Hello,

We make a strip-and-beam construction kit and want a motorized three-wheeled tractor in the range, for children of eight and up. They build it with a screwdriver and a small spanner, drive it across the room, take it apart and reuse the parts. We expect 12,000 kits a year. Parts that can also serve our other kits are worth more to us than parts that can't.

Everything bolts together on our 12.7 mm hole grid with M4 screws. Power comes from our existing hand-held cell box: 3 V, one push button, a fuse that holds 0.5 A and trips at 1 A, and 0.64 mm pins for single 2.54 mm plugs. It only needs to drive straight ahead.

It should run between 0.5 and 1.5 m/s, about 1 m/s normally, on hard floors and short carpet, with at least 10 mm clear underneath. It must look like a tractor: big wheels behind, a small one in front, a roof. Built up, it must fit a display space 260 mm long, 170 mm wide and 175 mm high, and weigh no more than 280 g without the cell box.

Children lean on it. The body must take 50 N straight down about 40 mm ahead of the rear axle, and the roof 3 N at its middle, without lasting harm. They also hold the wheels with the button pressed, and that must not damage anything. No moving part may push on a finger with more than 5 N. No step of the building should take more than 50 N by hand. The toy standard ABNT NM 300 applies.

Our aim is 7 US dollars per kit ex works, without tooling or the cell box. We have the usual workshop of a toy maker, with plastics, sheet-metal, machining and finishing departments, a toolroom, and regular suppliers for castings, wire parts, rubber, motors, printing and hardware.

Regards,
Product manager, construction kits

# The design

**What a leaning child asks of it**

The hardest load is the hand: 50 N on top of the spine, about 38 mm ahead of the rear axle. With a wheelbase of about 173 mm and a level frame, the rear axle takes 50 × 135/173 = 39 N, and I size the rear for that. But the frame slopes nose down, and the hand is 58 mm above the axle, so over the floor it stands 46.3 mm ahead. The front wheel then takes 50 × 46.3/173 = 13.4 N, and the spine sees 13.4 × 127 = about 1,700 N·mm. Driving loads are small beside this: the tractor weighs about 2.4 N.

For 1 m/s on 68 mm tyres, the rear axle must turn at about 280 rpm. I estimate that rolling and the axles' dry holes need 6 mN·m on a hard floor and 10 mN·m on carpet.

**Getting 7,000 rpm down to 280**

A small 3 V brushed motor gives 1 mN·m at 7,000 rpm, so the reduction must be 25, or a little over 21 behind a rubber band, whose stretch takes 15 % of the speed. I weigh three simple drives:

- A band alone, from a 4 mm pulley, needs a driven pulley of about 110 mm. That is larger than the rear tyre and would hit the floor.
- One gear pair with a 12-tooth pinion needs about 300 teeth, or 300 mm at module 1.
- A worm is compact, but it locks the wheels when a child pushes the tractor along, and nothing slips when they are held.

So a rubber band comes first and an open spur pair second. The band gives 35.2/5.2 = 6.77, measured at its middle, and the gears 38/12 = 3.17, together 21.4. With 15 % lost to the band's stretch, the axle turns at 7,000 × 0.85/21.4 = 278 rpm, which is 0.99 m/s.

The band is also the clutch. I estimate that it slips at 1.4 mN·m on the motor, which stalls only at 4. The motor then keeps turning and draws about 0.6 A instead of 1.5 A. The motor pulley is brass, because it must carry away about 0.8 W while the band slips. The grade is the lead-free CW724R, since the usual C360 contains lead. It is turned and reamed in one set-up, so that groove and bore run true.

**One spine instead of two side frames**

Two steel strips, 190 mm long, would carry the load. They weigh 38 g before holes and need spacers and more screws. One moulded ABS beam, 12.5 mm square and open below, weighs about 15 g and takes screws from above and from the side in turn. Its walls are 1.6 mm. At a crossways hole under the hand, the stress is 1,700 × 8.2/787 = 17.7 MPa, against about 40 for ABS.

A shorter beam of the same section crosses under it. A steel hanger below that carries the rear axle, and a steel saddle over the spine carries the drive's rails. Lock nuts clamp every beam, since the plastic creeps.

**Steel strips a child can straighten**

Strips are 12.7 × 1 mm mild steel with holes on the grid, zinc plated except for the roof's two, which are painted red. Each square bend lies midway between two holes, so a bent strip keeps its pitch when flat. Flat strips are pierced and blanked; bent ones come folded from progressive dies. The shapes serve other kits too, which pays for the dies.

The frame slopes 8.6 degrees nose down because the front wheel is small. Posts and lever lean back 6 degrees to stand nearly upright. The roof is 0.8 mm PP sheet, cut in one stroke and held at its rear edge. With 3 N at its middle, the second row of holes sees 57 N·mm on 3.86 mm³, or 15 MPa if the sheet shares it evenly, about half of yield.

**Square shafts in round holes**

All three shafts are 3.2 mm square C45 bar with 0.7 mm corners. The square drives the hubs without keys or pins. Over the corners it measures 3.95 mm, so it also turns in the strips' 4.2 mm holes.

Eight running positions would otherwise want eight bushes. At 7 dollars a kit, plain holes win, with a drop of oil at the countershaft and rear axle. The front axle stays dry, since oil would creep into its wheel's ABS hub.

Under the hand, each rear wheel pushes up with 19.5 N, 37.8 mm outside its hanger leg. That is 737 N·mm and at most 737 × 1.97/7.86 = 185 MPa in the axle, well below drawn C45's yield of roughly 500 MPa.

Each hub has a loose square for torque and two springy jaws that grip the shaft. O-rings serve as collars: five on the rear axle, two on the countershaft and four on the front axle. They are NBR, which stands the oil.

**Gears on a grid that doesn't suit them**

Two pitches give 25.4 mm between shafts, but 50 teeth of module 1 want 25.0. The band pulls the countershaft's far end, so the shaft tips in its holes and the pinion end moves about 0.26 mm toward the gear. The rear axle's own play can add up to 0.13. The pair therefore runs near 25.0, and I cut it for that, with 0.25 mm of backlash.

The pinion is PA6 and the gear acetal, an unlike pair that runs dry. Wheels and discs are ABS. The cost aim settles one more thing: the front wheel and the driven pulley are the same 37 mm disc from one mould, with a tyre or with the band in its groove.

**Motor unit, leads and bought parts**

The motor sits across and under the spine. Its ABS housing presses it against a folded steel plate, held by two tapping screws, and a 19 mm shaft brings its pulley into line with the driven one. The maker builds this unit, so the child never has to solder or to press the motor's pulley on.

Two 26 AWG leads leave through a notch in the housing's end, are knotted into a hank and end in single-pin plugs. Motor, band, spacer, O-rings, plugs, screws and nuts are bought. The tyres are moulded rubber, stretched on.

**Putting it together**

1. Hanger and posts go on the cross beam, and this under the spine.
2. Saddle, lever and motor unit follow.
3. The countershaft is built up between its rails and screwed to the saddle, and the band is hooked on.
4. The rear axle, with one wheel on it, is pushed through in stages while the other hand holds the gear. Rings and the second wheel follow, then the rail screws are tightened.
5. The front wheel goes in its fork, and the fork on the nose.
6. The roof comes last.

The band can be changed without taking a shaft out, since both pulleys have free ends.

**Check against the brief**

- Size: met. About 230 mm long of 260, 152 mm over the axle of 170 and about 154 mm over the roof screws of 175.
- Mass: met by estimate, 245 g of 280.
- Clearance: met. The gear is lowest, at 34.2 − 19.65 = 14.55 mm, against 10.
- Speed: to be tested. I estimate 1.0 m/s on carpet and up to 1.3 on a hard floor with oiled holes.
- Carpet: to be tested. The axle gets 9.2 mN·m at the motor's rating and 19 when the band slips. Dry holes and carpet need about 10, so the motor then runs slightly past its rating.
- 50 N on the body: met, at 17.7 MPa in the spine and 185 MPa in the axle.
- 3 N at the roof's middle: to be tested. The sheet averages 15 MPa, but only the posts' two tabs support it from below, so the stress is higher beside them. The same load on its front edge would crease the sheet. The roof needs two strips running forward under it from the tabs, which aren't in the model yet.
- Wheels held: to be tested. At 0.6 A the fuse may or may not trip, so the heat in motor and band must be worked out for a button held down.
- Finger force: missed at the open gears, where a child's shove of 5 N on the tractor becomes 5 × 34.2/19 = 9 N; the motor's push is to be tested. The band passes 1.4 × 6.77 = 9.5 mN·m, or 1.6 N at the pinion's teeth; the stalled motor pushes 2 N at its pulley's groove.
- 50 N by hand: met by estimate, with the rear axle pushed through in stages. In one go I estimate 30 N for the gear and 12 N for each of the two inner rings, 54 N together. The building instructions therefore have each ring moved back by itself, so that the gear's 30 N remains, or 38 N at the tolerance limits. They also have the screwdriver's handle set on the axle's end, since the wheel grips the axle less than the gear does and would slide.
- Grid, M4 and cell box: grid and M4 are met for every screw that the child drives. Only the motor unit, built by the maker, has two tapping screws off the grid, and you have yet to say whether they may stay. The plugs fit the box's pins. Its fuse is to be tested: on carpet I estimate 0.46 A, and it holds 0.5. If it trips there, the reduction must grow.
- Looks, tools and reuse: met, with 68 mm tyres behind, one of 44 in front, a roof, and 7 mm nuts throughout. Every joint that the child makes is screwed, pushed on or stretched on, and comes apart again.
- Straight running: to be tested, since a slewed cross beam would steer the toy.
- ABNT NM 300: missed while the gears are open, otherwise to be tested. Before release the gear pair needs a cover that leaves the 10 mm clear underneath, because the band limits only the motor's push, not that of a child who rolls the tractor along with a finger in the teeth. It must close the rim and both sides of the pair, yet go on after the rear axle, since a hand has to hold the gear while the axle comes through, and only 11 mm lie between the gear and the hanger's leg. How it passes the shafts and where it is screwed on are still to be worked out, and the model has no gear cover yet.
- Cost: not costed. Every part and the maker's work must be priced against the 7 dollars before release. Plain holes, the shared disc and the shared strips serve it.

Some weak spots stay open. A sideways shove of 13 N on one hanger leg reaches yield at its upper hole, and about 20 N folds it; the child can bend it back, but if that won't do for you, the legs need thicker steel. The cross beam can slew on its single middle screw, and a crash can turn the fork; each needs a second fixing. The rear wheels have no stop beside them, only their jaws' grip; they need a ring outside each, on a longer axle. The plugs aren't keyed, so swapped leads drive it backward; the cell box's pins must be marked red and black.

design.py (build123d, millimetres) builds the pieces and their assembly, and ends with product, the parts list, where each made piece names the folder of its shop programs. Its other words: bodies: what moves as one, the first standing still; joins: how the copies of a body hold; joints: a tree, each at 0 in the pose drawn; couples: gears, screws, belts and cables; rolls: how it runs on the floor; cables: drawn only; order: each copy with the way it comes from, and how far; show: about six seconds of the product at work; along: threaded on before the wire is fixed; in_place: wound, tied or threaded where it sits; yearly: how many are made in a year; spec: the ratings, loads, sizes and flows of such a product; drives: what moves each axis. Part 1 of 2:

FILE: design.py
"""Three-wheeled motorized tractor from a strip-and-beam construction kit."""
from math import acos, asin, atan2, copysign, cos, degrees, hypot, pi, radians, sin, tan

from build123d import *


# ---- The kit's system
PITCH = 12.7
HOLE, SLOT = 4.2, 7  # in strips, beams and discs alike: clearance for M4, and the bearing of the shafts
STRIP_W, STRIP_T = 12.7, 1  # mild steel that a hand can bend and bend back: the posts bear 7 N on the roof at 0.6 of yield
BEND_R, BEND_K = 1, 0.38
OPEN_BEND = 84  # posts and lever lean back, so that they stand nearly upright on the sloping frame
LEVER_SHIFT = 1.1  # the lever's bend lies nearer to its foot's hole, clear of the saddle
FORK_HOLES, RAIL_HOLES, CANOPY_STRIP_HOLES = 4, 7, 5
POST_HOLES, LEVER_HOLES, HANGER_HOLES, LEG_HOLES = 5, 3, 5, 3

# ---- Beams
BEAM, BEAM_EDGE = 12.5, 1  # the edges clear the inside of the saddle's bends
SPINE_HOLES, CROSS_HOLES = 15, 5
BEAM_WALL, BEAM_SLEEVE, BEAM_RIB, BEAM_RIB_AT = 1.6, 6.8, 1, 3.4  # cored from below, with sleeves and ribs
DRAFT, CORE_DRAFT = 1, 0.6
SEAM_W, MARK_DEPTH, SPOT_D, END_PANEL, END_SPOT_D = 0.4, 0.1, 4.5, 9, 2.5  # the spine's seam, a round spot on each beam, the cross beam's end panels

# ---- Canopy
CANOPY_ROWS, CANOPY_T, CANOPY_CORNER = 6, 0.8, 3
CANOPY_MARGIN = 6

# ---- Motor plate
PLATE_HOLES, PLATE_CORNER = 3, 3.5
PLATE_SIZE = PLATE_HOLES * PITCH
FLANGE_W, FLANGE_SLOT, FLANGE_SLOT_AT = 13, 7.5, 7.1  # from the web's inner face
WEB_Y = 8.7
PILOT_HOLE, FIXING_HOLE, FIXING_AT = 6.4, 3.2, 13.4  # for the motor's boss and the housing's screws

# ---- Motor, 140 frame
CAN_D, CAN_L, CAN_WALL = 21, 25, 0.6
CAP_D, CAP_L, REAR_BOSS_D, REAR_BOSS_L = 13.6, 3.2, 9, 1
FRONT_BOSS_D, FRONT_BOSS_L, MOTOR_SHAFT_D, MOTOR_SHAFT_L = 6.2, 1.7, 2, 19  # the long shaft reaches through its pulley
KNURL_D, KNURL_L, KNURL_TEETH, KNURL_TOOTH = 2.1, 4, 12, 0.3  # a straight knurl behind the shaft's tip
TERMINAL_W, TERMINAL_H, TERMINAL_L, TERMINAL_AT = 5, 2.8, 2.2, 8.4
ARMATURE_D, ARMATURE_L, ARMATURE_AT, AIR_GAP = 14, 10, 6, 0.4
POLES, POLE_W, POLE_SHOE, COIL = 3, 2, 1, (3, 5, 13)
MAGNET_L, MAGNET_GAP, CAP_WALL, BUSH_PLAY, ROTOR_FLOAT = 12, 7, 1.5, 0.05, 0.1
COMMUTATOR_D, BRUSH_Z, BRUSH = 4, 21, (0.3, 12, 1.5)

# ---- Motor housing
HOUSING_W, HOUSING_L, HOUSING_CORNER, HOUSING_EDGE = 24.4, 29, 7, 2.5
HOUSING_WALL, HOUSING_DRAFT = 1.3, 0.7
WINDOW_D, LEAD_NOTCH, LEAD_NOTCH_TO, LEAD_NOTCH_CORNER = 14.2, 3.6, 9.2, 0.5
EAR_D, EAR_L, EAR_PILOT, EAR_DEPTH, EAR_LEAD_IN = 6, 10.2, 2.4, 9.2, 0.3
STOP_RIB, STOP_CREST, STOP_RIB_L, TERMINAL_PLAY = 1.5, 0.4, 4.6, 0.3  # wedges, whose crests give way to a long can
CAN_RIBS, CAN_RIB_D, CAN_LEAD_IN, CAN_GRIP = 3, 1.6, 0.25, 0.1  # a side: loose at the mouth, tight at the can's end

# ---- Shafts: square bar with round corners, which drives a hub and runs straight in a strip's hole, with a drop of oil
# The front axle is left dry, since oil would creep into its wheel's ABS jaws.
# Running by itself, the tractor puts 1.4 N at most on a hole, at 0.2 m/s.
SHAFT, SHAFT_CORNER = 3.2, 0.7
SHAFT_TIP, SHAFT_CHAMFER = 2.8, 0.8
REAR_AXLE_L, COUNTERSHAFT_L, FRONT_AXLE_L = 12 * PITCH, 55, 28
RING_BORE, RING_CORD, END_FLOAT = 2.5, 2.5, 0.3  # O-rings serve as collars, not as seals; each holds about 12 N along its shaft
SPACER_D, SPACER_L = 7, 10  # sets the driven pulley in line with the motor's

# ---- Hubs: a loose square takes the torque, and two springy jaws on the hidden side hold the hub along its shaft
# A wheel pushes on with about 25 N, the gear with 30, a small disc with 10 and the pinion with 5. With bar and bore at their
# limits (h11, +-0.05) that is 0.55 to 1.25 times as much, and a jaw is strained 1 % at most, so it springs back.
HUB_PLAY, HUB_CORNER, HUB_LEAD_IN = 0.1, 0.6, 0.5  # the play is that at the jaws' root
JAW_GRIP = 0.25  # as moulded, the jaws stand so much closer than the shaft's flats
JAW_L, JAW_SLIT, JAW_GAP, JAW_BLEND = 7.4, 1.1, 1, 0.3
JAW_MOUTH, JAW_LAND, JAW_RAMP = 3.4, 1, 1.2
LARGE_JAWS, DISC_JAWS, PINION_JAWS = (8, 6.8), (6.4, 6.2), (5.8, 5.6)  # across the root and the tip
SMALL_HUB_L = BEAM / 2 - END_FLOAT  # from the middle of small disc and pinion, so that the disc's hub fills the fork
DISC_HUB_D = 11.4  # at its foot, round the jaws' well

# ---- Wheels and pulleys
WHEEL_D, DISC_D = 61, 37
WHEEL_HUB_W, DISC_HUB_W = 6.6, 5.8  # over the bosses
WHEEL_RINGS, DISC_RINGS = [(PITCH, 4), (2 * PITCH, 12)], [(PITCH, 4)]  # radius and count of the bossed holes
RIM_W, RIM_T, WEB_T, GROOVE_DEPTH = 5.4, 2.1, 2.4, 1
BOSS_D, WEB_BLEND = 8, 0.6
TYRE_CORD, TYRE_GRIP = 5.3, 0.6  # drawn as moulded; the rim stretches a tyre by TYRE_GRIP a side, 2 to 3.5 %
BELT = 1.2
BELT_FLOOR, BELT_DEPTH, BELT_FLANK = 1.3, 1.5, 25  # the band's groove: it lies 0.3 under the small disc's rim
PULLEY_ROOT, PULLEY_D, PULLEY_W = 4, 8, 4.8  # motor pulley
PULLEY_BORE, PULLEY_LEAD_IN, PULLEY_EDGE = MOTOR_SHAFT_D, 0.3, 0.2

# ---- Gears: cut for centres of 25, to which the band's pull and the weight close the rails' 25.4 within the shafts' play
# At the worst edge and turn the centres are 24.85, with 0.13 of backlash; the teeth would bind at 24.7.
# With the shafts centred the backlash is 0.55, and 1.1 teeth are still in contact.
MODULE, PRESSURE_ANGLE, ROOT_R, DEDENDUM = 1, 20, 0.3, 1.4
BACKLASH = 0.25  # all of it comes off the gear's teeth
GEAR_TEETH, GEAR_W = 38, 6
GEAR_RIM_D, GEAR_WEB_T, GEAR_HUB_W = 29, 3, 6.4
PINION_TEETH, PINION_W, PROFILE_SHIFT = 12, 7, 0.35

# ---- Fasteners and lead
M4, HEAD_D, HEAD_H, NUT_AF, NUT_H, LOCK_NUT_H = 4, 8, 3.1, 7, 3.2, 5
SHORT_SCREW, BEAM_SCREW, LONG_SCREW = 6, 20, 35
TAPPING_D, TAPPING_L, TAPPING_HEAD_D, TAPPING_HEAD_H = 2.9, 9.5, 5.5, 2.4
M4_TIP, TAPPING_TIP = (3.1, 0.5), (0.6, 2.3)  # across and long
WIRE_D, PLUG_W, PLUG_L = 1.4, 2.54, 12  # 26 AWG; single-pin socket for a 0.64 mm header pin

# ---- Layout: x forward along the spine from the rear axle, y to the left, z up from the spine's middle
SADDLE_X, LEVER_X, MOTOR_X, FORK_X = 5 * PITCH, 6 * PITCH, 9 * PITCH, 13 * PITCH
POST_Y, FORK_RAKE = 2 * PITCH, 12
WHEEL_Y = 70  # the rear axle is centred under the spine and square to it
COUNTERSHAFT_Y = 6.5
GEAR_CENTRES = 2 * PITCH
FRONT_TURN = 64


def bend_allowance(angle):
    return radians(angle) * (BEND_R + BEND_K * STRIP_T)


def bend_run(angle):
    """The flat from a hole to a bend that lies midway between two holes."""
    return (PITCH - bend_allowance(angle)) / 2


def row(count):
    return [(i - (count - 1) / 2) * PITCH for i in range(count)]


def tyre_radius(rim_d):
    return rim_d / 2 - GROOVE_DEPTH - TYRE_GRIP + TYRE_CORD


OVER_BEND = bend_run(90) + BEND_R + STRIP_T  # from a hole to the outer face beyond a square bend
HANGER_Z = -1.5 * BEAM
HANGER_Y = row(HANGER_HOLES)[-1] + OVER_BEND
AXLE_Z = HANGER_Z - OVER_BEND - (LEG_HOLES - 1) * PITCH
RAIL_SLOPE = degrees(atan2(-PITCH - AXLE_Z, SADDLE_X))
RAIL_Y = OVER_BEND + STRIP_T
FORK_Y = BEAM / 2 + STRIP_T
COUNTER_X, COUNTER_Z = GEAR_CENTRES * cos(radians(RAIL_SLOPE)), AXLE_Z + GEAR_CENTRES * sin(radians(RAIL_SLOPE))
FORK_L = (FORK_HOLES - 1) * PITCH
FRONT_X, FRONT_Z = FORK_X + FORK_L * sin(radians(FORK_RAKE)), -FORK_L * cos(radians(FORK_RAKE))
MOTOR_Z = -BEAM / 2 - PLATE_SIZE / 2
PLATE_FLAT = PLATE_SIZE / 2 - BEND_R - STRIP_T
FLANGE_FLAT = FLANGE_W - BEND_R
GEAR_Y = -(RAIL_Y + END_FLOAT + JAW_L + GEAR_WEB_T / 2)  # its jaws stop at the right rail
RAIL_RING_Y = RAIL_Y + END_FLOAT + RING_CORD  # the outer face of a ring beside a rail
PINION_Y, BELT_Y = -(RAIL_RING_Y + SMALL_HUB_L), RAIL_RING_Y + SPACER_L + SMALL_HUB_L  # they stop on the ring and on the spacer
PULLEY_Y = WEB_Y + FRONT_BOSS_L + MOTOR_SHAFT_L - PULLEY_W  # pressed on until it is flush with the shaft's end
BELT_SPAN = hypot(MOTOR_X - COUNTER_X, MOTOR_Z - COUNTER_Z)
BELT_SLOPE = degrees(atan2(MOTOR_Z - COUNTER_Z, MOTOR_X - COUNTER_X))
AXLE_TURN, COUNTER_TURN = RAIL_SLOPE - 360 / GEAR_TEETH, RAIL_SLOPE + 180 + 180 / PINION_TEETH  # a tooth of the gear stands in a gap of the pinion
NOSE_DOWN = degrees(atan2(FRONT_Z - AXLE_Z, FRONT_X) + asin((tyre_radius(WHEEL_D) - tyre_radius(DISC_D)) / hypot(FRONT_X, FRONT_Z - AXLE_Z)))
FRAME = Pos(0, 0, tyre_radius(WHEEL_D)) * Rot(0, NOSE_DOWN, 0) * Pos(0, 0, -AXLE_Z)
SIDES = (-1, 1)
FLIP = Rot(180, 0, 0)
ON_BASE = (Align.CENTER, Align.CENTER, Align.MIN)


# ---- Beams
def beam_length(holes):
    return (holes - 1) * PITCH + BEAM


def beam_outside(holes):
    """Along X, standing on z = 0; only the ends have draft."""
    length = beam_length(holes)
    with BuildPart() as bar:
        with BuildSketch(Plane.XZ):
            Trapezoid(length, BEAM, 90 - DRAFT, align=(Align.CENTER, Align.MIN))
        extrude(amount=BEAM / 2, both=True)
        fillet(bar.edges().filter_by(lambda edge: edge.center().Z > 0), BEAM_EDGE)
    return bar.part


def beam_room(holes, uprights, crossways):
    """The hollow under a beam. A sleeve carries each upright screw, and ribs beside each crossways hole keep the walls apart"""
    depth = BEAM - BEAM_WALL
    flare = depth * tan(radians(CORE_DRAFT))
    ribs = uprights + [x + side * BEAM_RIB_AT for x in crossways for side in SIDES if abs(x + side * BEAM_RIB_AT) < row(holes)[-1]]
    with BuildPart() as room:
        with BuildSketch():
            Rectangle(beam_length(holes) - 2 * BEAM_WALL, BEAM - 2 * BEAM_WALL)
        extrude(amount=depth, taper=CORE_DRAFT)
        with Locations([(x, 0) for x in uprights]):
            Cone(BEAM_SLEEVE / 2, BEAM_SLEEVE / 2 + flare, depth, align=ON_BASE, mode=Mode.SUBTRACT)
        with BuildSketch(Plane.XZ):
            with Locations([(x, depth) for x in ribs]):
                Trapezoid(BEAM_RIB + 2 * flare, depth, 90 - CORE_DRAFT, rotation=180, align=(Align.CENTER, Align.MIN))
        extrude(amount=BEAM / 2, both=True, mode=Mode.SUBTRACT)
        for x in {row(holes)[0], row(holes)[-1]} & set(uprights):  # a sleeve at the end is tied to the end wall
            with BuildSketch(Plane.YZ.offset(x)):
                with Locations((0, depth)):
                    Trapezoid(BEAM_RIB + 2 * flare, depth, 90 - CORE_DRAFT, rotation=180, align=(Align.CENTER, Align.MIN))
            extrude(amount=copysign(BEAM / 2, x), mode=Mode.SUBTRACT)
        fillet(room.edges().group_by(Axis.Z)[-1], BEAM_WALL / 4)
    return room.part


def seam(holes):
    """A fine line round a beam at half its height."""
    length = beam_length(holes) - BEAM * tan(radians(DRAFT))
    with BuildPart() as line:
        with BuildSketch(Plane.XY.offset(BEAM / 2)):
            Rectangle(length + 2, BEAM + 2)
            RectangleRounded(length - 2 * MARK_DEPTH, BEAM - 2 * MARK_DEPTH, BEAM_EDGE - MARK_DEPTH, mode=Mode.SUBTRACT)
        extrude(amount=SEAM_W / 2, both=True)
    return line.part


def spine_outside():
    bar, line = beam_outside(SPINE_HOLES), seam(SPINE_HOLES)
    with BuildPart() as outside:
        add(bar)
        add(line, mode=Mode.SUBTRACT)
        with BuildSketch(Plane.XZ.offset(BEAM / 2)):
            with Locations((row(SPINE_HOLES)[1], BEAM / 2)):
                Circle(SPOT_D / 2)
        extrude(amount=-MARK_DEPTH, mode=Mode.SUBTRACT)
    return outside.part


def cross_beam_outside():
    bar, end = beam_outside(CROSS_HOLES), (beam_length(CROSS_HOLES) - BEAM * tan(radians(DRAFT))) / 2
    ends = [Plane((side * end, 0, BEAM / 2), x_dir=(0, 1, 0), z_dir=(side, 0, tan(radians(DRAFT)))) for side in SIDES]
    with BuildPart() as outside:
        add(bar)
        with BuildSketch(*ends):
            RectangleRounded(END_PANEL, END_PANEL, BEAM_EDGE)
            Circle(END_SPOT_D / 2, mode=Mode.SUBTRACT)
        with BuildSketch(Plane.XY.offset(BEAM)):
            with Locations((row(CROSS_HOLES)[1], 0)):
                Circle(SPOT_D / 2)
        extrude(amount=-MARK_DEPTH, mode=Mode.SUBTRACT)
    return outside.part


def beam(outside, holes, uprights, crossways):
    room = beam_room(holes, uprights, crossways)
    with BuildPart() as part:
        add(outside)
        add(room, mode=Mode.SUBTRACT)
        with Locations([(x, 0) for x in uprights]):
            Cone(HOLE / 2 + BEAM * tan(radians(CORE_DRAFT)), HOLE / 2, BEAM, align=ON_BASE, mode=Mode.SUBTRACT)
        with Locations(Plane.XZ), Locations([(x, BEAM / 2) for x in crossways]):
            Cylinder(HOLE / 2, BEAM, mode=Mode.SUBTRACT)
    return part.part


SPINE = (SPINE_HOLES, row(SPINE_HOLES)[1::2], row(SPINE_HOLES)[::2])  # upright and crossways holes take turns
CROSS_BEAM = (CROSS_HOLES, row(CROSS_HOLES)[::2], row(CROSS_HOLES)[1::2])


def make_spine():
    return beam(spine_outside(), *SPINE)


def make_cross_beam():
    return beam(cross_beam_outside(), *CROSS_BEAM)


# ---- Steel strips: along Y, lying on z = 0, legs folded up
def flat_strip(holes, slotted=False):
    """The first hole lies at the origin. In a slotted strip the last hole is drawn out toward it, under the screw's head"""
    span = (holes - 1) * PITCH
    with BuildPart() as part:
        with BuildSketch():
            with Locations((0, span / 2)):
                SlotCenterToCenter(span, STRIP_W, rotation=90)
            with Locations([(0, i * PITCH) for i in range(holes - slotted)]):
                Circle(HOLE / 2, mode=Mode.SUBTRACT)
            if slotted:
                with Locations((0, span - (SLOT - HOLE) / 2)):
                    SlotOverall(SLOT, HOLE, rotation=90, mode=Mode.SUBTRACT)
        extrude(amount=STRIP_T)
    return part.part


def leg_plane(start, side, angle):
    """The outer face of a leg whose bend starts at y = side * start: x runs along the leg, z into the metal."""
    s, c, outer = sin(radians(angle)), cos(radians(angle)), BEND_R + STRIP_T
    return Plane((0, side * (start + outer * s), outer * (1 - c)), x_dir=(0, side * c, s), z_dir=(0, -side * s, c))


def bend(start, side, angle, width):
    with BuildPart() as part:
        with BuildSketch(Plane.XZ.offset(-side * start)):
            Rectangle(width, STRIP_T, align=(Align.CENTER, Align.MIN))
        revolve(axis=Axis((0, side * start, BEND_R + STRIP_T), (side, 0, 0)), revolution_arc=angle)
    return part.part


def bent_strip(holes, leg_holes, angle, sides, shift):
    """shift moves the bends from midway between two holes toward the legs' holes."""
    run, start = bend_run(angle) - shift, row(holes)[-1] + bend_run(angle) + shift
    with BuildPart() as part:
        with BuildSketch():
            for side in set(SIDES) - set(sides):
                with Locations((0, side * row(holes)[-1] / 2)):
                    SlotCenterToCenter(row(holes)[-1], STRIP_W, rotation=90)
            with Locations([(0, side * start / 2) for side in sides]):
                Rectangle(STRIP_W, start)
            with Locations([(0, y) for y in row(holes)]):
                Circle(HOLE / 2, mode=Mode.SUBTRACT)
        extrude(amount=STRIP_T)
        for side in sides:
            add(bend(start, side, angle, STRIP_W))
            stations = [run + i * PITCH for i in range(leg_holes)]
            with BuildSketch(leg_plane(start, side, angle)):
                Rectangle(stations[-1], STRIP_W, align=(Align.MIN, Align.CENTER))
                with Locations((stations[-1], 0)):
                    Circle(STRIP_W / 2)
                Rectangle(STRIP_W, STRIP_W, align=(Align.MAX, Align.CENTER), mode=Mode.SUBTRACT)
                with Locations([(x, 0) for x in stations]):
                    Circle(HOLE / 2, mode=Mode.SUBTRACT)
            extrude(amount=STRIP_T)
    return part.part


def tab(holes, side, shift=0):
    """The outer face of a post's or lever's tab, at its hole."""
    run = bend_run(OPEN_BEND)
    return Location(leg_plane(row(holes)[-1] + run + shift, side, OPEN_BEND)) * Pos(run - shift, 0, 0)


FORK_STRIP, RAIL, CANOPY_STRIP = (FORK_HOLES, False), (RAIL_HOLES, True), (CANOPY_STRIP_HOLES, False)
POST, LEVER = (POST_HOLES, 1, OPEN_BEND, SIDES, 0), (LEVER_HOLES, 1, OPEN_BEND, SIDES[:1], LEVER_SHIFT)
SADDLE, HANGER = (1, LEG_HOLES, 90, SIDES, 0), (HANGER_HOLES, LEG_HOLES, 90, SIDES, 0)


def make_fork_strip():
    return flat_strip(*FORK_STRIP)


def make_rail():
    return flat_strip(*RAIL)


def make_canopy_strip():
    return flat_strip(*CANOPY_STRIP)


def make_post():
    return bent_strip(*POST)


def make_lever():
    return bent_strip(*LEVER)


def make_saddle():
    return bent_strip(*SADDLE)


def make_axle_hanger():
    return bent_strip(*HANGER)


PLATE_GRID = [(x, y) for x in row(PLATE_HOLES)[::2] for y in row(PLATE_HOLES)]
FIXINGS = [(0, -FIXING_AT), (0, FIXING_AT)]


def make_motor_plate():
    with BuildPart() as part:
        with BuildSketch():
            Rectangle(PLATE_SIZE, 2 * PLATE_FLAT)
            Circle(PILOT_HOLE / 2, mode=Mode.SUBTRACT)
            with Locations(PLATE_GRID):
                Circle(HOLE / 2, mode=Mode.SUBTRACT)
            with Locations(FIXINGS):
                Circle(FIXING_HOLE / 2, mode=Mode.SUBTRACT)
        extrude(amount=STRIP_T)
        for side in SIDES:
            add(bend(PLATE_FLAT, side, 90, PLATE_SIZE))
            with BuildSketch(leg_plane(PLATE_FLAT, side, 90)) as flange:
                Rectangle(FLANGE_FLAT, PLATE_SIZE, align=(Align.MIN, Align.CENTER))
                fillet(flange.vertices().group_by(Axis.X)[-1], PLATE_CORNER)
                with Locations([(FLANGE_SLOT_AT - BEND_R, y) for y in row(PLATE_HOLES)]):
                    SlotOverall(FLANGE_SLOT, HOLE, mode=Mode.SUBTRACT)
            extrude(amount=STRIP_T)
    return part.part


# ---- Canopy
CANOPY_SPAN = (CANOPY_ROWS - 1) * PITCH
CANOPY_L, CANOPY_W = CANOPY_SPAN + 2 * CANOPY_MARGIN, 2 * POST_Y + 2 * CANOPY_MARGIN
CANOPY_HOLES = [(x, y) for x in row(CANOPY_ROWS) for y in row(CANOPY_STRIP_HOLES)[1:-1]]
CANOPY_SLOTS = [(x, side * (POST_Y - (SLOT - HOLE) / 2)) for x in row(CANOPY_ROWS) for side in SIDES]


def make_canopy():
    with BuildPart() as part:
        with BuildSketch():
            RectangleRounded(CANOPY_L, CANOPY_W, CANOPY_CORNER)
            with Locations(CANOPY_HOLES):
                Circle(HOLE / 2, mode=Mode.SUBTRACT)
            with Locations(CANOPY_SLOTS):
                SlotOverall(SLOT, HOLE, rotation=90, mode=Mode.SUBTRACT)
        extrude(amount=CANOPY_T)
    return part.part


# ---- Shafts, along Z about their middle
def shaft(length):
    with BuildPart() as part:
        with BuildSketch():
            RectangleRounded(SHAFT, SHAFT, SHAFT_CORNER)
        extrude(amount=length / 2, both=True)
        with BuildSketch(Plane.XZ):
            tip, heel = SHAFT_TIP / 2, SHAFT_TIP / 2 + SHAFT_CHAMFER
            Polygon((tip, length / 2), (heel, length / 2 - SHAFT_CHAMFER), (heel, length / 2), align=None)
            mirror(about=Plane.XZ)
        revolve(axis=Axis.Z, mode=Mode.SUBTRACT)
    return part.part


def make_rear_axle():
    return shaft(REAR_AXLE_L)


def make_countershaft():
    return shaft(COUNTERSHAFT_L)


def make_front_axle():
    return shaft(FRONT_AXLE_L)


# ---- Wheels, pulleys and gears, about Z and about their middle plane
# A hub: the height of its plain face, that of its jaws' root, and the jaws, which point to -Z
WHEEL_HUB = (WHEEL_HUB_W / 2, -WEB_T / 2, LARGE_JAWS)
GEAR_HUB = (GEAR_HUB_W / 2, -GEAR_WEB_T / 2, LARGE_JAWS)
DISC_HUB = (SMALL_HUB_L, JAW_L - SMALL_HUB_L, DISC_JAWS)
PINION_HUB = (PINION_W / 2, JAW_L - SMALL_HUB_L, PINION_JAWS)


def hub_bore(face, root):
    """A square funnel that turns the shaft into line, the loose square, a ramp, the land that grips, and the jaws' mouth."""
    tight, land = SHAFT - JAW_GRIP, root - JAW_L + HUB_LEAD_IN
    loose = [(z, SHAFT + HUB_PLAY + 2 * (z - root) * tan(radians(CORE_DRAFT))) for z in (face - HUB_LEAD_IN, land + JAW_LAND + JAW_RAMP)]
    squares = [(face, loose[0][1] + 2 * HUB_LEAD_IN), *loose, (land + JAW_LAND, tight), (land, tight), (root - JAW_L, JAW_MOUTH)]
    with BuildPart() as bore:
        for z, size in squares:
            with BuildSketch(Plane.XY.offset(z)):
                RectangleRounded(size, size, HUB_CORNER)
        loft(ruled=True)
    return bore.part


def recess(d, depth, blend=WEB_BLEND):
    with BuildPart() as part:
        Cone(d / 2 - depth * tan(radians(DRAFT)), d / 2, depth, align=ON_BASE)
        fillet(part.edges().group_by(Axis.Z)[0], blend)
    return part.part


def boss(rise, foot_d=BOSS_D, top_d=None, blend=WEB_BLEND):
    """Blended into the web, and sunk into it by that blend."""
    with BuildPart() as part:
        with BuildSketch(Plane.XZ) as profile:
            foot, top = foot_d / 2 + blend + 0.1, top_d / 2 if top_d else foot_d / 2 - rise * tan(radians(DRAFT))
            Polygon((0, -blend), (foot, -blend), (foot, 0), (foot_d / 2, 0), (top, rise), (0, rise), align=None)
            fillet(profile.vertices().sort_by_distance((foot_d / 2, 0))[0], blend)
        revolve(axis=Axis.Z)
    return part.part


def jaws(root_d, tip_d):
    """Slit across two corners of the square, so that each jaw is a vee that presses two flats and centres the hub."""
    stock = boss(JAW_L, root_d, tip_d, JAW_BLEND)
    with BuildPart() as part:
        add(stock)
        with BuildSketch(Plane((0, 0, JAW_L), x_dir=(1, 1, 0), z_dir=(-1, 1, 0))) as slit:
            Trapezoid(JAW_SLIT + 2 * JAW_L * tan(radians(CORE_DRAFT)), JAW_L, 90 - CORE_DRAFT, align=(Align.CENTER, Align.MIN))
            fillet(slit.vertices().group_by(Axis.Y)[-1], JAW_BLEND)
        extrude(amount=root_d, both=True, mode=Mode.SUBTRACT)
    return part.part


def hubbed(body, back, face, root, jaw_sizes):
    """Stands the jaws on a body whose back lies at z = back, in a well if their root lies deeper, and bores the hub."""
    pair, bore = jaws(*jaw_sizes), hub_bore(face, root)
    depth = root - back
    well = recess(jaw_sizes[0] + 2 * (JAW_GAP + depth * tan(radians(DRAFT))), depth, JAW_BLEND) if depth > 0 else None
    with BuildPart() as part:
        add(body)
        with Locations(Pos(0, 0, root) * FLIP):
            if well:
                add(well, mode=Mode.SUBTRACT)
            add(pair)
        add(bore, mode=Mode.SUBTRACT)
    return part.part


def bossed(blank, width, recess_d, web, boss_w, rings, hub_boss=None):
    """Sinks both faces of a blank down to the web, and stands the bossed holes on it, and the hub's boss on its upper side."""
    spots = [place for radius, count in rings for place in PolarLocations(radius, count).local_locations]
    sunk, stud = recess(recess_d, (width - web) / 2), boss((boss_w - web) / 2)
    with BuildPart() as part:
        add(blank)
        with Locations(Pos(0, 0, web / 2), FLIP * Pos(0, 0, web / 2)):
            add(sunk, mode=Mode.SUBTRACT)
            with Locations(spots):
                add(stud)
        with Locations((0, 0, web / 2)):
            add(hub_boss or stud)
        with Locations(spots):
            Cylinder(HOLE / 2, boss_w, mode=Mode.SUBTRACT)
    return part.part


def grooved_disc(d, boss_w, rings, hub_boss=None):
    with BuildPart() as blank:
        Cylinder(d / 2, RIM_W)
    disc = bossed(blank.part, RIM_W, d - 2 * RIM_T, WEB_T, boss_w, rings, hub_boss)
    with BuildPart() as part:
        add(disc)
        Torus(d / 2 - GROOVE_DEPTH + TYRE_CORD / 2, TYRE_CORD / 2, mode=Mode.SUBTRACT)
    return part.part


def groove_mouth(depth):
    return BELT_FLOOR + 2 * depth * tan(radians(BELT_FLANK))


def belt_groove(d, depth):
    with BuildPart() as groove:
        with BuildSketch(Plane.XZ):
            mouth = groove_mouth(depth)
            Polygon((d / 2 - depth, -BELT_FLOOR / 2), (d / 2, -mouth / 2), (d / 2, mouth / 2), (d / 2 - depth, BELT_FLOOR / 2), align=None)
        revolve(axis=Axis.Z)
    return groove.part


def make_rear_wheel():
    return hubbed(grooved_disc(WHEEL_D, WHEEL_HUB_W, WHEEL_RINGS), -WEB_T / 2, *WHEEL_HUB)


def make_small_disc():
    """The front wheel and, without a tyre, the driven pulley."""
    disc = grooved_disc(DISC_D, DISC_HUB_W, DISC_RINGS, boss(SMALL_HUB_L - WEB_T / 2, DISC_HUB_D, BOSS_D))
    groove = belt_groove(DISC_D, BELT_DEPTH)
    with BuildPart() as part:
        add(disc)
        add(groove, mode=Mode.SUBTRACT)
    return hubbed(part.part, -WEB_T / 2, *DISC_HUB)


def tyre(rim_d):
    with BuildPart() as part:
        Torus(tyre_radius(rim_d) - TYRE_CORD / 2, TYRE_CORD / 2)
    return part.part


def make_rear_tyre():
    return tyre(WHEEL_D)


def make_front_tyre():
    return tyre(DISC_D)


def toothed(teeth, shift, width, thinning=0):
    """An involute spur blank with round roots; one tooth points along +X."""
    alpha, pitch_r = radians(PRESSURE_ANGLE), MODULE * teeth / 2
    base_r, tip_r, root_r = pitch_r * cos(alpha), pitch_r + MODULE * (1 + shift), pitch_r - MODULE * (DEDENDUM - shift)
    thickness = MODULE * (pi / 2 + 2 * shift * tan(alpha)) - thinning

    def half_angle(r):
        roll = acos(min(base_r / r, 1))
        return thickness / (2 * pitch_r) + tan(alpha) - alpha - tan(roll) + roll

    def polar(r, angle):
        return Vector(r * cos(angle), r * sin(angle))

    foot_r = root_r + ROOT_R
    radii = [foot_r + (tip_r - foot_r) * i / 5 for i in range(6)]
    with BuildPart() as blank:
        with BuildSketch():
            with BuildLine():
                for n in range(teeth):
                    at, step = 2 * pi * n / teeth, 2 * pi / teeth
                    rising = [polar(r, at - half_angle(r)) for r in radii]
                    falling = [polar(r, at + half_angle(r)) for r in reversed(radii)]
                    Spline(rising)
                    ThreePointArc(rising[-1], polar(tip_r, at), falling[0])
                    Spline(falling)
                    ThreePointArc(falling[-1], polar(root_r, at + step / 2), polar(foot_r, at + step - half_angle(foot_r)))
            make_face()
        extrude(amount=width / 2, both=True)
    return blank.part


def make_gear():
    with BuildPart() as blank:
        Cylinder(MODULE * (GEAR_TEETH / 2 + 2), GEAR_W)
    disc, teeth = bossed(blank.part, GEAR_W, GEAR_RIM_D, GEAR_WEB_T, GEAR_HUB_W, DISC_RINGS), toothed(GEAR_TEETH, -PROFILE_SHIFT, 2 * GEAR_W, BACKLASH)
    with BuildPart() as part:
        add(disc)
        add(teeth, mode=Mode.INTERSECT)
    return hubbed(part.part, -GEAR_WEB_T / 2, *GEAR_HUB)


def make_pinion():
    return hubbed(toothed(PINION_TEETH, PROFILE_SHIFT, PINION_W), -PINION_W / 2, *PINION_HUB)


def make_motor_pulley():
    """Brass, pressed on the motor's knurl. It takes up the 0.8 W of a slipping band, and warms by 15 K in 10 s and 35 K at most"""
    groove = belt_groove(PULLEY_D, (PULLEY_D - PULLEY_ROOT) / 2)
    with BuildPart() as part:
        Cylinder(PULLEY_D / 2, PULLEY_W, align=ON_BASE)
        chamfer(part.edges().filter_by(GeomType.CIRCLE), PULLEY_EDGE)
        with Locations((0, 0, PULLEY_W / 2)):
            add(groove, mode=Mode.SUBTRACT)
        with Locations(FLIP):
            CounterSinkHole(PULLEY_BORE / 2, PULLEY_BORE / 2 + PULLEY_LEAD_IN, PULLEY_W, 90)
    return part.part


def make_belt():
    """The rubber band as stretched, the driven pulley at the origin."""
    large, small = DISC_D / 2 - BELT_DEPTH, PULLEY_ROOT / 2
    lean = acos((large - small) / BELT_SPAN)
    with BuildPart() as part:
        with BuildSketch():
            for more, mode in ((BELT, Mode.ADD), (0, Mode.SUBTRACT)):
                rear = [((large + more) * cos(lean), side * (large + more) * sin(lean)) for side in (1, -1)]
                front = [(BELT_SPAN + (small + more) * cos(lean), side * (small + more) * sin(lean)) for side in (1, -1)]
                with BuildLine():
                    ThreePointArc(rear[0], (-large - more, 0), rear[1])
                    Line(rear[1], front[1])
                    ThreePointArc(front[1], (BELT_SPAN + small + more, 0), front[0])
                    Line(front[0], rear[0])
                make_face(mode=mode)
        extrude(amount=BELT / 2, both=True)
    return part.part


def make_ring():
    with BuildPart() as part:
        Torus((RING_BORE + RING_CORD) / 2, RING_CORD / 2)
    return part.part


def make_spacer():
    with BuildPart() as part:
        Cylinder(SPACER_D / 2, SPACER_L)
        Hole(HOLE / 2)
    return part.part


# ---- Motor and housing: z = 0 is the face on the plate, +Z runs to the brush end, +Y is up
def housing_section(inset):
    """Flat on top, round below."""
    half = HOUSING_W / 2 - inset
    with BuildSketch() as section:
        with BuildLine():
            FilletPolyline((half, 0), (half, half), (-half, half), (-half, 0), radius=HOUSING_CORNER - inset)
            ThreePointArc((-half, 0), (0, -half), (half, 0))
        make_face()
    return section.sketch


def housing_cup(wall):
    """The housing's outside or, with a wall, the room in it."""
    length = HOUSING_L - wall
    sections = [housing_section(wall), Pos(0, 0, length) * housing_section(wall + length * tan(radians(HOUSING_DRAFT)))]
    with BuildPart() as cup:
        loft(sections, ruled=True)
        fillet(cup.edges().group_by(Axis.Z)[-1], HOUSING_EDGE - wall)
    return cup.part


def housing_room():
    """Ribs along the wall centre and grip the can. Wedges under the end wall stop it, and the lower pair leads its terminal block in"""
    cup, flare = housing_cup(HOUSING_WALL), (STOP_RIB - STOP_CREST) / 2 / TERMINAL_L
    wedge_h, rib_rise = HOUSING_L - CAN_L, (CAN_LEAD_IN + CAN_GRIP) * HOUSING_L / CAN_L
    with BuildPart() as room:
        add(cup)
        with BuildSketch(*[Plane.XZ.offset(side * (HOUSING_W - STOP_RIB_L) / 2) for side in SIDES]):
            with Locations([(side * (TERMINAL_W + TERMINAL_PLAY + STOP_RIB) / 2, HOUSING_L) for side in SIDES]):
                Trapezoid(STOP_CREST + 2 * flare * wedge_h, wedge_h, degrees(atan2(1, flare)), rotation=180, align=(Align.CENTER, Align.MIN))
        extrude(amount=STOP_RIB_L / 2, both=True, mode=Mode.SUBTRACT)
        with PolarLocations((CAN_D + CAN_RIB_D) / 2 + CAN_LEAD_IN, CAN_RIBS, start_angle=90):
            Cone(CAN_RIB_D / 2, CAN_RIB_D / 2 + rib_rise, HOUSING_L, align=ON_BASE, mode=Mode.SUBTRACT)
    return room.part


def housing_outside():
    cup = housing_cup(0)
    with BuildPart() as outside:
        add(cup)
        with Locations(FIXINGS):
            Cone(EAR_D / 2, EAR_D / 2 - EAR_L * tan(radians(DRAFT)), EAR_L, align=ON_BASE)
    return outside.part


def make_motor_housing():
    outside, room = housing_outside(), housing_room()
    with BuildPart() as part:
        add(outside)
        add(room, mode=Mode.SUBTRACT)
        with BuildSketch(Plane.XY.offset(HOUSING_L)):
            Circle(WINDOW_D / 2)
            with Locations((0, -LEAD_NOTCH_TO / 2)):
                RectangleRounded(LEAD_NOTCH, LEAD_NOTCH_TO, LEAD_NOTCH_CORNER)
        extrude(amount=-HOUSING_WALL, mode=Mode.SUBTRACT)
        with Locations(FIXINGS):
            Cone(EAR_PILOT / 2, EAR_PILOT / 2 - EAR_DEPTH * tan(radians(CORE_DRAFT)), EAR_DEPTH, align=ON_BASE, mode=Mode.SUBTRACT)
            Cone(EAR_PILOT / 2 + EAR_LEAD_IN, EAR_PILOT / 2 - EAR_LEAD_IN, 2 * EAR_LEAD_IN, align=ON_BASE, mode=Mode.SUBTRACT)
    return part.part


def make_motor():
    """Can, two magnets, end cap with two brushes, and a bush at each end."""
    inner_r, inner_l = CAN_D / 2 - CAN_WALL, CAN_L - CAN_WALL - CAP_WALL
    with BuildPart() as part:
        Cylinder(CAN_D / 2, CAN_L, align=ON_BASE)
        chamfer(part.edges().group_by(Axis.Z)[0] + part.edges().group_by(Axis.Z)[-1], 0.4)
        Cylinder(FRONT_BOSS_D / 2, FRONT_BOSS_L, align=(Align.CENTER, Align.CENTER, Align.MAX))
        with Locations((0, 0, CAN_L)):
            Cylinder(CAP_D / 2, CAP_L, align=ON_BASE)
            Cylinder(REAR_BOSS_D / 2, CAP_L + REAR_BOSS_L, align=ON_BASE)
        fillet(part.edges().group_by(Axis.Z)[-1], 0.5)
        with Locations((0, -TERMINAL_AT, CAN_L)):
            Box(TERMINAL_W, TERMINAL_H, TERMINAL_L, align=ON_BASE)
        with Locations((0, 0, CAN_WALL)):
            Cylinder(inner_r, inner_l, align=ON_BASE, mode=Mode.SUBTRACT)
        with BuildSketch(Plane.XY.offset(ARMATURE_AT + (ARMATURE_L - MAGNET_L) / 2)):
            Circle(inner_r + CAN_WALL / 2)
            Circle(ARMATURE_D / 2 + AIR_GAP, mode=Mode.SUBTRACT)
            Rectangle(MAGNET_GAP, CAN_D, mode=Mode.SUBTRACT)
        extrude(amount=MAGNET_L)
        with Locations([(side * (COMMUTATOR_D + BRUSH[0] + BUSH_PLAY) / 2, -inner_r, BRUSH_Z) for side in SIDES]):
            Box(*BRUSH, align=(Align.CENTER, Align.MIN, Align.CENTER))
        Cylinder((MOTOR_SHAFT_D + BUSH_PLAY) / 2, 4 * CAN_L, mode=Mode.SUBTRACT)
    return part.part


def make_motor_rotor():
    """Shaft, three wound poles, commutator and thrust collars"""
    with BuildPart() as part:
        with BuildSketch(Plane.XY.offset(ARMATURE_AT)):
            Circle(ARMATURE_D / 2)
            Circle(ARMATURE_D / 2 - POLE_SHOE, mode=Mode.SUBTRACT)
            with PolarLocations(ARMATURE_D / 2, POLES, start_angle=180 / POLES):
                Rectangle(4 * POLE_SHOE, POLE_W, mode=Mode.SUBTRACT)
            with PolarLocations(ARMATURE_D / 4, POLES):
                Rectangle(ARMATURE_D / 2 - POLE_SHOE, POLE_W)
        extrude(amount=ARMATURE_L)
        with Locations((0, 0, ARMATURE_AT + ARMATURE_L / 2)), PolarLocations(ARMATURE_D / 4, POLES):
            Box(*COIL)
        with Locations((0, 0, CAN_WALL + ROTOR_FLOAT)):
            Cylinder(COMMUTATOR_D / 2, CAN_L - CAN_WALL - CAP_WALL - 2 * ROTOR_FLOAT, align=ON_BASE)
        with Locations((0, 0, -FRONT_BOSS_L - MOTOR_SHAFT_L)):
            Cylinder(MOTOR_SHAFT_D / 2, MOTOR_SHAFT_L + FRONT_BOSS_L + CAN_L + CAP_L + REAR_BOSS_L + 0.5, align=ON_BASE)
        chamfer(part.edges().group_by(Axis.Z)[0] + part.edges().group_by(Axis.Z)[-1], 0.3)
        with BuildSketch(Plane.XY.offset(-FRONT_BOSS_L - MOTOR_SHAFT_L + (PULLEY_W - KNURL_L) / 2)):
            with PolarLocations((KNURL_D - KNURL_TOOTH) / 2, KNURL_TEETH):
                Circle(KNURL_TOOTH / 2)
        extrude(amount=KNURL_L)
    return part.part


def make_plug():
    """The wire is crimped in at z = 0, the socket opens at the far end."""
    with BuildPart() as part:
        Box(PLUG_W, PLUG_W, PLUG_L, align=ON_BASE)
        with Locations((0, 0, PLUG_L / 2)):
            Box(1, 1, PLUG_L / 2, align=ON_BASE, mode=Mode.SUBTRACT)
    return part.part


# ---- Screws and nuts
def pan_screw(d, length, head_d, head_h, tip_d, tip_l):
    with BuildPart() as part:
        with BuildSketch(Plane.XZ):
            with BuildLine():
                Polyline((0, head_h), (0, -length), (tip_d / 2, -length), (d / 2, tip_l - length), (d / 2, 0), (head_d / 2, 0), (head_d / 2, 0.4 * head_h))
                TangentArc((0, head_h), (head_d / 2, 0.4 * head_h), tangent=(1, 0))
            make_face()
        revolve(axis=Axis.Z)
        for plane in (Plane.XZ, Plane.YZ):
            with BuildSketch(plane):
                Polygon((-0.6 * d, head_h), (-0.15 * d, 0.25 * head_h), (0.15 * d, 0.25 * head_h), (0.6 * d, head_h), align=None)
            extrude(amount=d / 8, both=True, mode=Mode.SUBTRACT)
    return part.part


def make_screw(length):
    return pan_screw(M4, length, HEAD_D, HEAD_H, *M4_TIP)


def make_tapping_screw():
    return pan_screw(TAPPING_D, TAPPING_L, TAPPING_HEAD_D, TAPPING_HEAD_H, *TAPPING_TIP)


def make_nut(height=NUT_H):
    """A hexagon nut; a higher one has the collar of a nylon insert."""
    with BuildPart() as part:
        with BuildSketch(Plane.XZ):
            Polygon((0, 0), (NUT_AF / 2, 0), (NUT_AF / 2 + 0.6, 0.45), (NUT_AF / 2 + 0.6, NUT_H - 0.45), (NUT_AF / 2, NUT_H), (0, NUT_H), align=None)
        revolve(axis=Axis.Z)
        with BuildSketch():
            RegularPolygon(NUT_AF / 2, 6, major_radius=False)
        extrude(amount=NUT_H, mode=Mode.INTERSECT)
        if height > NUT_H:
            Cylinder(NUT_AF / 2 - 0.2, height, align=ON_BASE)
            fillet(part.edges().group_by(Axis.Z)[-1], 0.8)
        Cylinder(M4 / 2, height, align=ON_BASE, mode=Mode.SUBTRACT)
    return part.part


# ---- Places
def upright(x, y, z):
    return FRAME * Pos(x, y, z)


def across(x, y, z, turn=0):
    """The piece's +Z points to the right side; turn is anticlockwise from there."""
    return FRAME * Pos(x, y, z) * Rot(90, 0, 0) * Rot(0, 0, turn)


def on_rear_axle(y):
    return across(0, y, AXLE_Z, AXLE_TURN)


def on_countershaft(y):
    return across(COUNTER_X, y, COUNTER_Z, COUNTER_TURN)


def on_front_axle(y):
    return across(FRONT_X, y, FRONT_Z, FRONT_TURN)


def point(place):
    return list(place.position)


def way(place):
    return list(Plane(place).z_dir)


RING_OFF = END_FLOAT + RING_CORD / 2
# The rear axle has a ring outside each leg of the hanger. Three more lie on the left: a second outside and one inside the leg,
# so that two hold each way, and one at the left rail, which keeps the rails and their pinion beside the gear
AXLE_RINGS = [-HANGER_Y - RING_OFF, RAIL_Y + RING_OFF, HANGER_Y - STRIP_T - RING_OFF, HANGER_Y + RING_OFF, HANGER_Y + RING_OFF + RING_CORD]
MOTOR_SEAT = across(MOTOR_X, WEB_Y, MOTOR_Z)
POSTS = [upright(0, side * POST_Y, -BEAM / 2) * tab(POST_HOLES, -1).inverse() for side in SIDES]
ROOF = upright(0, 0, -BEAM / 2) * tab(POST_HOLES, -1).inverse() * tab(POST_HOLES, 1) * FLIP
ROOF_CORNERS = [(x, side * POST_Y) for x in (0, CANOPY_SPAN) for side in SIDES]

# The two leads, knotted into a hank beside the motor: the pair's middle line, in the frame
HANK = [(MOTOR_X, -22, MOTOR_Z - TERMINAL_AT), (112, -26, -33), (108, -28.5, -33), (102.5, -30.5, -33.5), (96.5, -32.5, -33.5), (91, -33.5, -32.5), (87.5, -35.5, -28.5),
        (88.5, -35.5, -22), (94.5, -35, -19), (101.5, -35, -21), (108, -35, -24.5), (112, -33.5, -28.5), (114, -30.5, -34), (111, -28.5, -39.5),
        (105, -28, -41), (100, -27, -37), (97.5, -26.5, -32)]
HANK_FACES = Vector(1, -1, 1)  # the two leads lie side by side, square to this
PLUGS = [across(94.5, -36, -28), across(91.5, -31.5, -24)]


def lead(side, plug):
    """One lead, from its tag on the motor through the hank into its plug."""
    apart = side * (WIRE_D / 2 + 0.05)
    line = [Vector(MOTOR_X, WEB_Y - CAN_L - TERMINAL_L, MOTOR_Z - TERMINAL_AT), *map(Vector, HANK)]
    beside = [Vector(apart, 0, 0)] * 2 + [(b - a).cross(HANK_FACES).normalized() * -apart for a, b in zip(line[1:], [*line[3:], line[-1]])]
    spots = [upright(*(p + q)).position for p, q in zip(line, beside)] + [plug.position]
    ways = [Vector(way(MOTOR_SEAT)), *((b - a).normalized() for a, b in zip(spots, spots[2:])), Vector(way(plug))]
    return [["frame", list(p), list(w)] for p, w in zip(spots, ways)]

if __name__ == "__main__":
    post, rail, fork_strip, canopy_strip = make_post(), make_rail(), make_fork_strip(), make_canopy_strip()
    rear_wheel, rear_tyre, small_disc, ring, plug = make_rear_wheel(), make_rear_tyre(), make_small_disc(), make_ring(), make_plug()
    short_screw, beam_screw, tapping_screw = make_screw(SHORT_SCREW), make_screw(BEAM_SCREW), make_tapping_screw()
    nut, lock_nut = make_nut(), make_nut(LOCK_NUT_H)
    assembly = Compound(children=[
        upright(FORK_X - row(SPINE_HOLES)[-1], 0, -BEAM / 2) * make_spine(),  # Spine-1
        upright(0, 0, HANGER_Z) * Rot(0, 0, 90) * make_cross_beam(),  # Cross beam-1
        upright(0, 0, HANGER_Z) * FLIP * make_axle_hanger(),  # Axle hanger-1
        upright(0, 0, BEAM / 2) * make_screw(LONG_SCREW),  # Long screw-1
        upright(0, 0, HANGER_Z - STRIP_T) * FLIP * Rot(0, 0, 30) * lock_nut,  # Cross beam nut-1
        *[place * post for place in POSTS],  # Post
        *[upright(0, side * POST_Y, HANGER_Z - STRIP_T) * FLIP * beam_screw for side in SIDES],  # Post screw
        *[upright(0, side * POST_Y, STRIP_T - BEAM / 2) * Rot(0, 0, 30) * lock_nut for side in SIDES],  # Post nut
        ROOF * Pos(CANOPY_SPAN / 2, 0, 0) * make_canopy(),  # Canopy-1
        *[ROOF * Pos(x, -POST_Y, CANOPY_T) * canopy_strip for x in (0, CANOPY_SPAN)],  # Canopy strip
        *[ROOF * Pos(x, y, CANOPY_T + STRIP_T) * short_screw for x, y in ROOF_CORNERS],  # Canopy screw
        *[ROOF * Pos(x, y, 0 if x else -STRIP_T) * FLIP * Rot(0, 0, 30) * nut for x, y in ROOF_CORNERS],  # Canopy nut
        upright(SADDLE_X, 0, OVER_BEND) * FLIP * make_saddle(),  # Saddle-1
        across(SADDLE_X, OVER_BEND, 0) * FLIP * beam_screw,  # Saddle screw-1
        across(SADDLE_X, -OVER_BEND, 0) * lock_nut,  # Saddle nut-1
        *[across(0, y, AXLE_Z, RAIL_SLOPE - 90) * rail for y in (-OVER_BEND, RAIL_Y)],  # Rail
        *[across(SADDLE_X, side * RAIL_Y, -PITCH) * Rot(90 + 90 * side, 0, 0) * short_screw for side in SIDES],  # Rail screw
        *[across(SADDLE_X, side * (OVER_BEND - STRIP_T), -PITCH) * Rot(90 - 90 * side, 0, 0) * nut for side in SIDES],  # Rail nut
        upright(LEVER_X, 0, BEAM / 2) * tab(LEVER_HOLES, -1, LEVER_SHIFT).inverse() * make_lever(),  # Lever-1
        upright(LEVER_X, 0, BEAM / 2 + STRIP_T) * beam_screw,  # Lever screw-1
        upright(LEVER_X, 0, -BEAM / 2) * FLIP * lock_nut,  # Lever nut-1
        MOTOR_SEAT * Pos(0, 0, -STRIP_T) * make_motor_plate(),  # Motor plate-1
        *[upright(MOTOR_X + side * PITCH, 0, BEAM / 2) * beam_screw for side in SIDES],  # Plate screw
        *[upright(MOTOR_X + side * PITCH, 0, -BEAM / 2 - STRIP_T) * FLIP * lock_nut for side in SIDES],  # Plate nut
        MOTOR_SEAT * make_motor(),  # Motor-1
        MOTOR_SEAT * make_motor_rotor(),  # Motor rotor-1
        MOTOR_SEAT * make_motor_housing(),  # Motor housing-1
        *[MOTOR_SEAT * Pos(x, y, -STRIP_T) * FLIP * tapping_screw for x, y in FIXINGS],  # Housing screw
        across(MOTOR_X, PULLEY_Y, MOTOR_Z) * FLIP * make_motor_pulley(),  # Motor pulley-1
        *[place * plug for place in PLUGS],  # Plug
        across(COUNTER_X, BELT_Y, COUNTER_Z, BELT_SLOPE) * make_belt(),  # Belt-1
        on_countershaft(COUNTERSHAFT_Y) * make_countershaft(),  # Countershaft-1
        on_countershaft(BELT_Y) * small_disc,  # Driven pulley-1
        on_countershaft(RAIL_RING_Y + SPACER_L / 2) * make_spacer(),  # Spacer-1
        on_countershaft(PINION_Y) * make_pinion(),  # Pinion-1
        *[on_countershaft(side * (RAIL_Y + RING_OFF)) * ring for side in SIDES],  # Countershaft ring
        on_rear_axle(0) * make_rear_axle(),  # Rear axle-1
        on_rear_axle(GEAR_Y) * make_gear(),  # Gear-1
        *[on_rear_axle(y) * ring for y in AXLE_RINGS],  # Rear axle ring
        *[on_rear_axle(side * WHEEL_Y) * Rot(90 + 90 * side, 0, 0) * rear_wheel for side in SIDES],  # Rear wheel
        *[on_rear_axle(side * WHEEL_Y) * rear_tyre for side in SIDES],  # Rear tyre
        *[across(FORK_X, y, 0, 180 + FORK_RAKE) * fork_strip for y in (-BEAM / 2, FORK_Y)],  # Fork strip
        across(FORK_X, FORK_Y, 0) * FLIP * beam_screw,  # Fork screw-1
        across(FORK_X, -FORK_Y, 0) * lock_nut,  # Fork nut-1
        on_front_axle(0) * make_front_axle(),  # Front axle-1
        on_front_axle(0) * FLIP * small_disc,  # Front wheel-1
        on_front_axle(0) * make_front_tyre(),  # Front tyre-1
        *[on_front_axle(side * (FORK_Y + RING_OFF + i * RING_CORD)) * ring for i in range(2) for side in SIDES],  # Front axle ring
    ])


def made(folder, material, finish):
    return {"folder": folder, "material": material, "finish": finish}


def copies(name, count):
    return [f"{name}-{i + 1}" for i in range(count)]


def put(names, source=None, travel=0):
    step = {"put": [names] if isinstance(names, str) else names}
    return step | {"from": source, "travel": travel} if source else step


def axis(name, body, place):
    return {"name": name, "type": "hinge", "on": "frame", "moves": body, "at": point(place), "axis": LEFT}


STEEL, SHAFT_STEEL = "mild steel S235", "steel C45"  # cold-drawn shafts; steels and paint are free of lead, as a toy's must be
BRASS = "brass CW724R"  # a lead-free grade
ZINC, YELLOW, BLUE = "zinc steel", "#f2c812 plastic", "#0f249c plastic"
YELLOW_PLATED = {"material": "steel", "finish": "brass"}
MOTOR = "DC motor 140 frame, 21 x 25, knurled shaft 2 x 19, 3 V 0.7 W, 7000 rpm, with 100 nF suppressor and two leads anchored in its end cap"
UP, DOWN, RIGHT, LEFT = way(FRAME), way(FRAME * FLIP), [0, -1, 0], [0, 1, 0]
OUT_OF_MESH = list((on_rear_axle(0).position - on_countershaft(0).position).normalized())
ROOF_UP, ROOF_DOWN = way(ROOF), way(ROOF * FLIP)
MOTOR_RPM, MOTOR_RATED = 7000, 0.001  # N m; it runs free at 9300 rpm and stalls at 0.004
BAND_SLIP = 0.0014  # N m at the motor pulley: the band slips before the motor stalls, so a finger in the gears feels about 1 N
BAND_CREEP, EFFICIENCY = 0.15, 0.87  # the speed that the band's stretch loses at the rated load; the torque that band and gears pass on
BUSH_DRAG, RAIL_DRAG = 0.00014, 0.0068  # N m that the band's pull costs: at the motor, and at the rear axle with the rails' holes dry
REDUCTION = (DISC_D - 2 * BELT_DEPTH + BELT) / (PULLEY_ROOT + BELT) * GEAR_TEETH / PINION_TEETH


def at_axle(torque):
    """Of this, rolling takes 0.003 N m on a hard floor and 0.007 on carpet, and the two axles' holes 0.001 oiled or 0.003 dry."""
    return round(torque * REDUCTION * EFFICIENCY - RAIL_DRAG, 4)


product = {
    "name": "Motorized tractor construction kit",
    "yearly": 12000,
    "pieces": {
        "Spine": made("spine", "ABS", BLUE),
        "Cross beam": made("cross_beam", "ABS", BLUE),
        "Axle hanger": made("axle_hanger", STEEL, ZINC),
        "Post": made("post", STEEL, ZINC),
        "Saddle": made("saddle", STEEL, ZINC),
        "Lever": made("lever", STEEL, ZINC),
        "Rail": made("rail", STEEL, ZINC),
        "Fork strip": made("fork_strip", STEEL, ZINC),
        "Motor plate": made("motor_plate", STEEL, ZINC),
        "Canopy strip": made("canopy_strip", STEEL, "#d5452f paint"),
        "Canopy": made("canopy", "PP", "#fbe93c plastic"),
        "Motor housing": made("motor_housing", "ABS", "black plastic"),
        "Motor pulley": made("motor_pulley", BRASS, "brass"),
        "Driven pulley": made("small_disc", "ABS", YELLOW),
        "Front wheel": made("small_disc", "ABS", YELLOW),
        "Rear wheel": made("rear_wheel", "ABS", YELLOW),
        "Gear": made("gear", "acetal (POM)", YELLOW),
        "Pinion": made("pinion", "PA6", YELLOW),
        "Rear tyre": made("rear_tyre", "rubber NR", "black rubber"),
        "Front tyre": made("front_tyre", "rubber NR", "black rubber"),
        "Rear axle": made("rear_axle", SHAFT_STEEL, ZINC),
        "Countershaft": made("countershaft", SHAFT_STEEL, ZINC),
        "Front axle": made("front_axle", SHAFT_STEEL, ZINC),
        "Motor": {"bought": MOTOR, "material": "steel", "finish": "steel", "grams": 12},
        "Motor rotor": {"bought": MOTOR, "material": "steel", "finish": "steel", "grams": 7},
        "Belt": {"bought": "rubber band 1.2 x 1.2, 220 round, stretched to 253", "material": "rubber NR", "finish": "#cfae62 rubber", "grams": 0.3},
        "Spacer": {"bought": f"nylon spacer for M4, {HOLE} x {SPACER_D} x {SPACER_L}", "material": "PA6", "finish": "white plastic", "grams": 0.3},
        "Plug": {"bought": "single-pin crimp plug, 2.54 mm, 3 A", "material": "PA6", "finish": "black plastic", "grams": 0.2},
        # The rings lie beside oiled holes and hold by their stretch: NBR of 70 Shore A with an antiozonant
        **{name: {"bought": f"ORING {RING_BORE}x{RING_CORD}", "material": "rubber NBR", "finish": "black rubber"} for name in ("Countershaft ring", "Rear axle ring", "Front axle ring")},
        "Long screw": {"bought": f"ISO7045 M4x{LONG_SCREW}", **YELLOW_PLATED},
        **{name: {"bought": f"ISO7045 M4x{BEAM_SCREW}", **YELLOW_PLATED} for name in ("Post screw", "Saddle screw", "Lever screw", "Plate screw", "Fork screw")},
        "Canopy screw": {"bought": f"ISO7045 M4x{SHORT_SCREW}", **YELLOW_PLATED},
        "Rail screw": {"bought": f"ISO7045 M4x{SHORT_SCREW}", "finish": ZINC},
        "Housing screw": {"bought": f"TAPPING {TAPPING_D}x{TAPPING_L}", "finish": ZINC},
        **{name: {"bought": "ISO4032 M4", "finish": ZINC} for name in ("Canopy nut", "Rail nut")},
        # Every screw through a beam has a lock nut, since the plastic creeps
        **{name: {"bought": "ISO10511 M4", "finish": ZINC} for name in ("Post nut", "Saddle nut", "Fork nut", "Cross beam nut", "Lever nut", "Plate nut")},
    },
    "bodies": {
        "frame": ["Spine-1"],
        "rear wheels": ["Rear axle-1", "Gear-1", *copies("Rear axle ring", len(AXLE_RINGS)), *copies("Rear wheel", 2), *copies("Rear tyre", 2)],
        "countershaft": ["Countershaft-1", "Driven pulley-1", "Spacer-1", "Pinion-1", *copies("Countershaft ring", 2)],
        "rotor": ["Motor rotor-1", "Motor pulley-1"],
        "front wheel": ["Front axle-1", "Front wheel-1", "Front tyre-1", *copies("Front axle ring", 4)],
    },
    "joins": [
        *[[name, "Rear axle-1", "press"] for name in ("Gear-1", *copies("Rear wheel", 2), *copies("Rear axle ring", len(AXLE_RINGS)))],
        *[[name, "Countershaft-1", "press"] for name in ("Driven pulley-1", "Pinion-1", *copies("Countershaft ring", 2))],
        *[[name, "Front axle-1", "press"] for name in ("Front wheel-1", *copies("Front axle ring", 4))],
        *[[*pair, "press"] for pair in zip(copies("Rear tyre", 2), copies("Rear wheel", 2))],
        ["Front tyre-1", "Front wheel-1", "press"],
        ["Motor pulley-1", "Motor rotor-1", "press"],
        ["Motor-1", "Motor housing-1", "press"],
    ],
    "joints": [
        axis("rear axle", "rear wheels", on_rear_axle(0)),
        axis("countershaft", "countershaft", on_countershaft(0)),
        axis("motor", "rotor", MOTOR_SEAT),
        axis("front wheel", "front wheel", on_front_axle(0)),
    ],
    "couples": [
        {"follows": "countershaft", "drive": "rear axle", "ratio": -GEAR_TEETH / PINION_TEETH, "between": ["Pinion-1", "Gear-1"]},
        {"follows": "motor", "drive": "countershaft", "between": ["Motor pulley-1", "Driven pulley-1"], "belt": "Belt-1"},
    ],
    "drives": [{"joint": "rear axle", "by": ["Motor-1", "Motor rotor-1"], "rated": at_axle(MOTOR_RATED - BUSH_DRAG),
                "peak": at_axle(BAND_SLIP), "speed": round(6 * MOTOR_RPM * (1 - BAND_CREEP) / REDUCTION), "brake": False}],
    "rolls": {"along": [1, 0, 0], "wheels": [["rear axle", *copies("Rear tyre", 2)], ["front wheel", "Front tyre-1"]], "driven_by": "rear axle"},
    # two AA cells, a normally open button, so that letting go cuts the drive, and a resettable fuse that holds 0.5 A and trips at 1 A
    # One load: the motor, 0.45 A at its rating and 1.5 A stalled, on the red (+) and black (-) 26 AWG leads (2 A) and their plugs (3 A).
    # The plugs aren't keyed: swapped, the tractor backs. There is no board, brake, encoder or sensor.
    "cables": [
        {"d": WIRE_D, "finish": "#b8302c plastic", "through": lead(1, PLUGS[0])},
        {"d": WIRE_D, "finish": "black plastic", "through": lead(-1, PLUGS[1])},
    ],
    "order": [
        put("Cross beam-1"),
        put("Axle hanger-1", DOWN, 15),
        put(copies("Post screw", 2), DOWN, 60),
        put(copies("Post", 2), UP, 15),
        put(copies("Post nut", 2), UP, 15),
        put("Spine-1", UP, 90),
        put("Long screw-1", UP, 45),
        put("Cross beam nut-1", DOWN, 45),
        put("Saddle-1", UP, 40),
        put("Saddle screw-1", LEFT, 30),
        put("Saddle nut-1", RIGHT, 15),
        put("Lever-1", UP, 15),
        put("Lever screw-1", UP, 30),
        put("Lever nut-1", DOWN, 20),
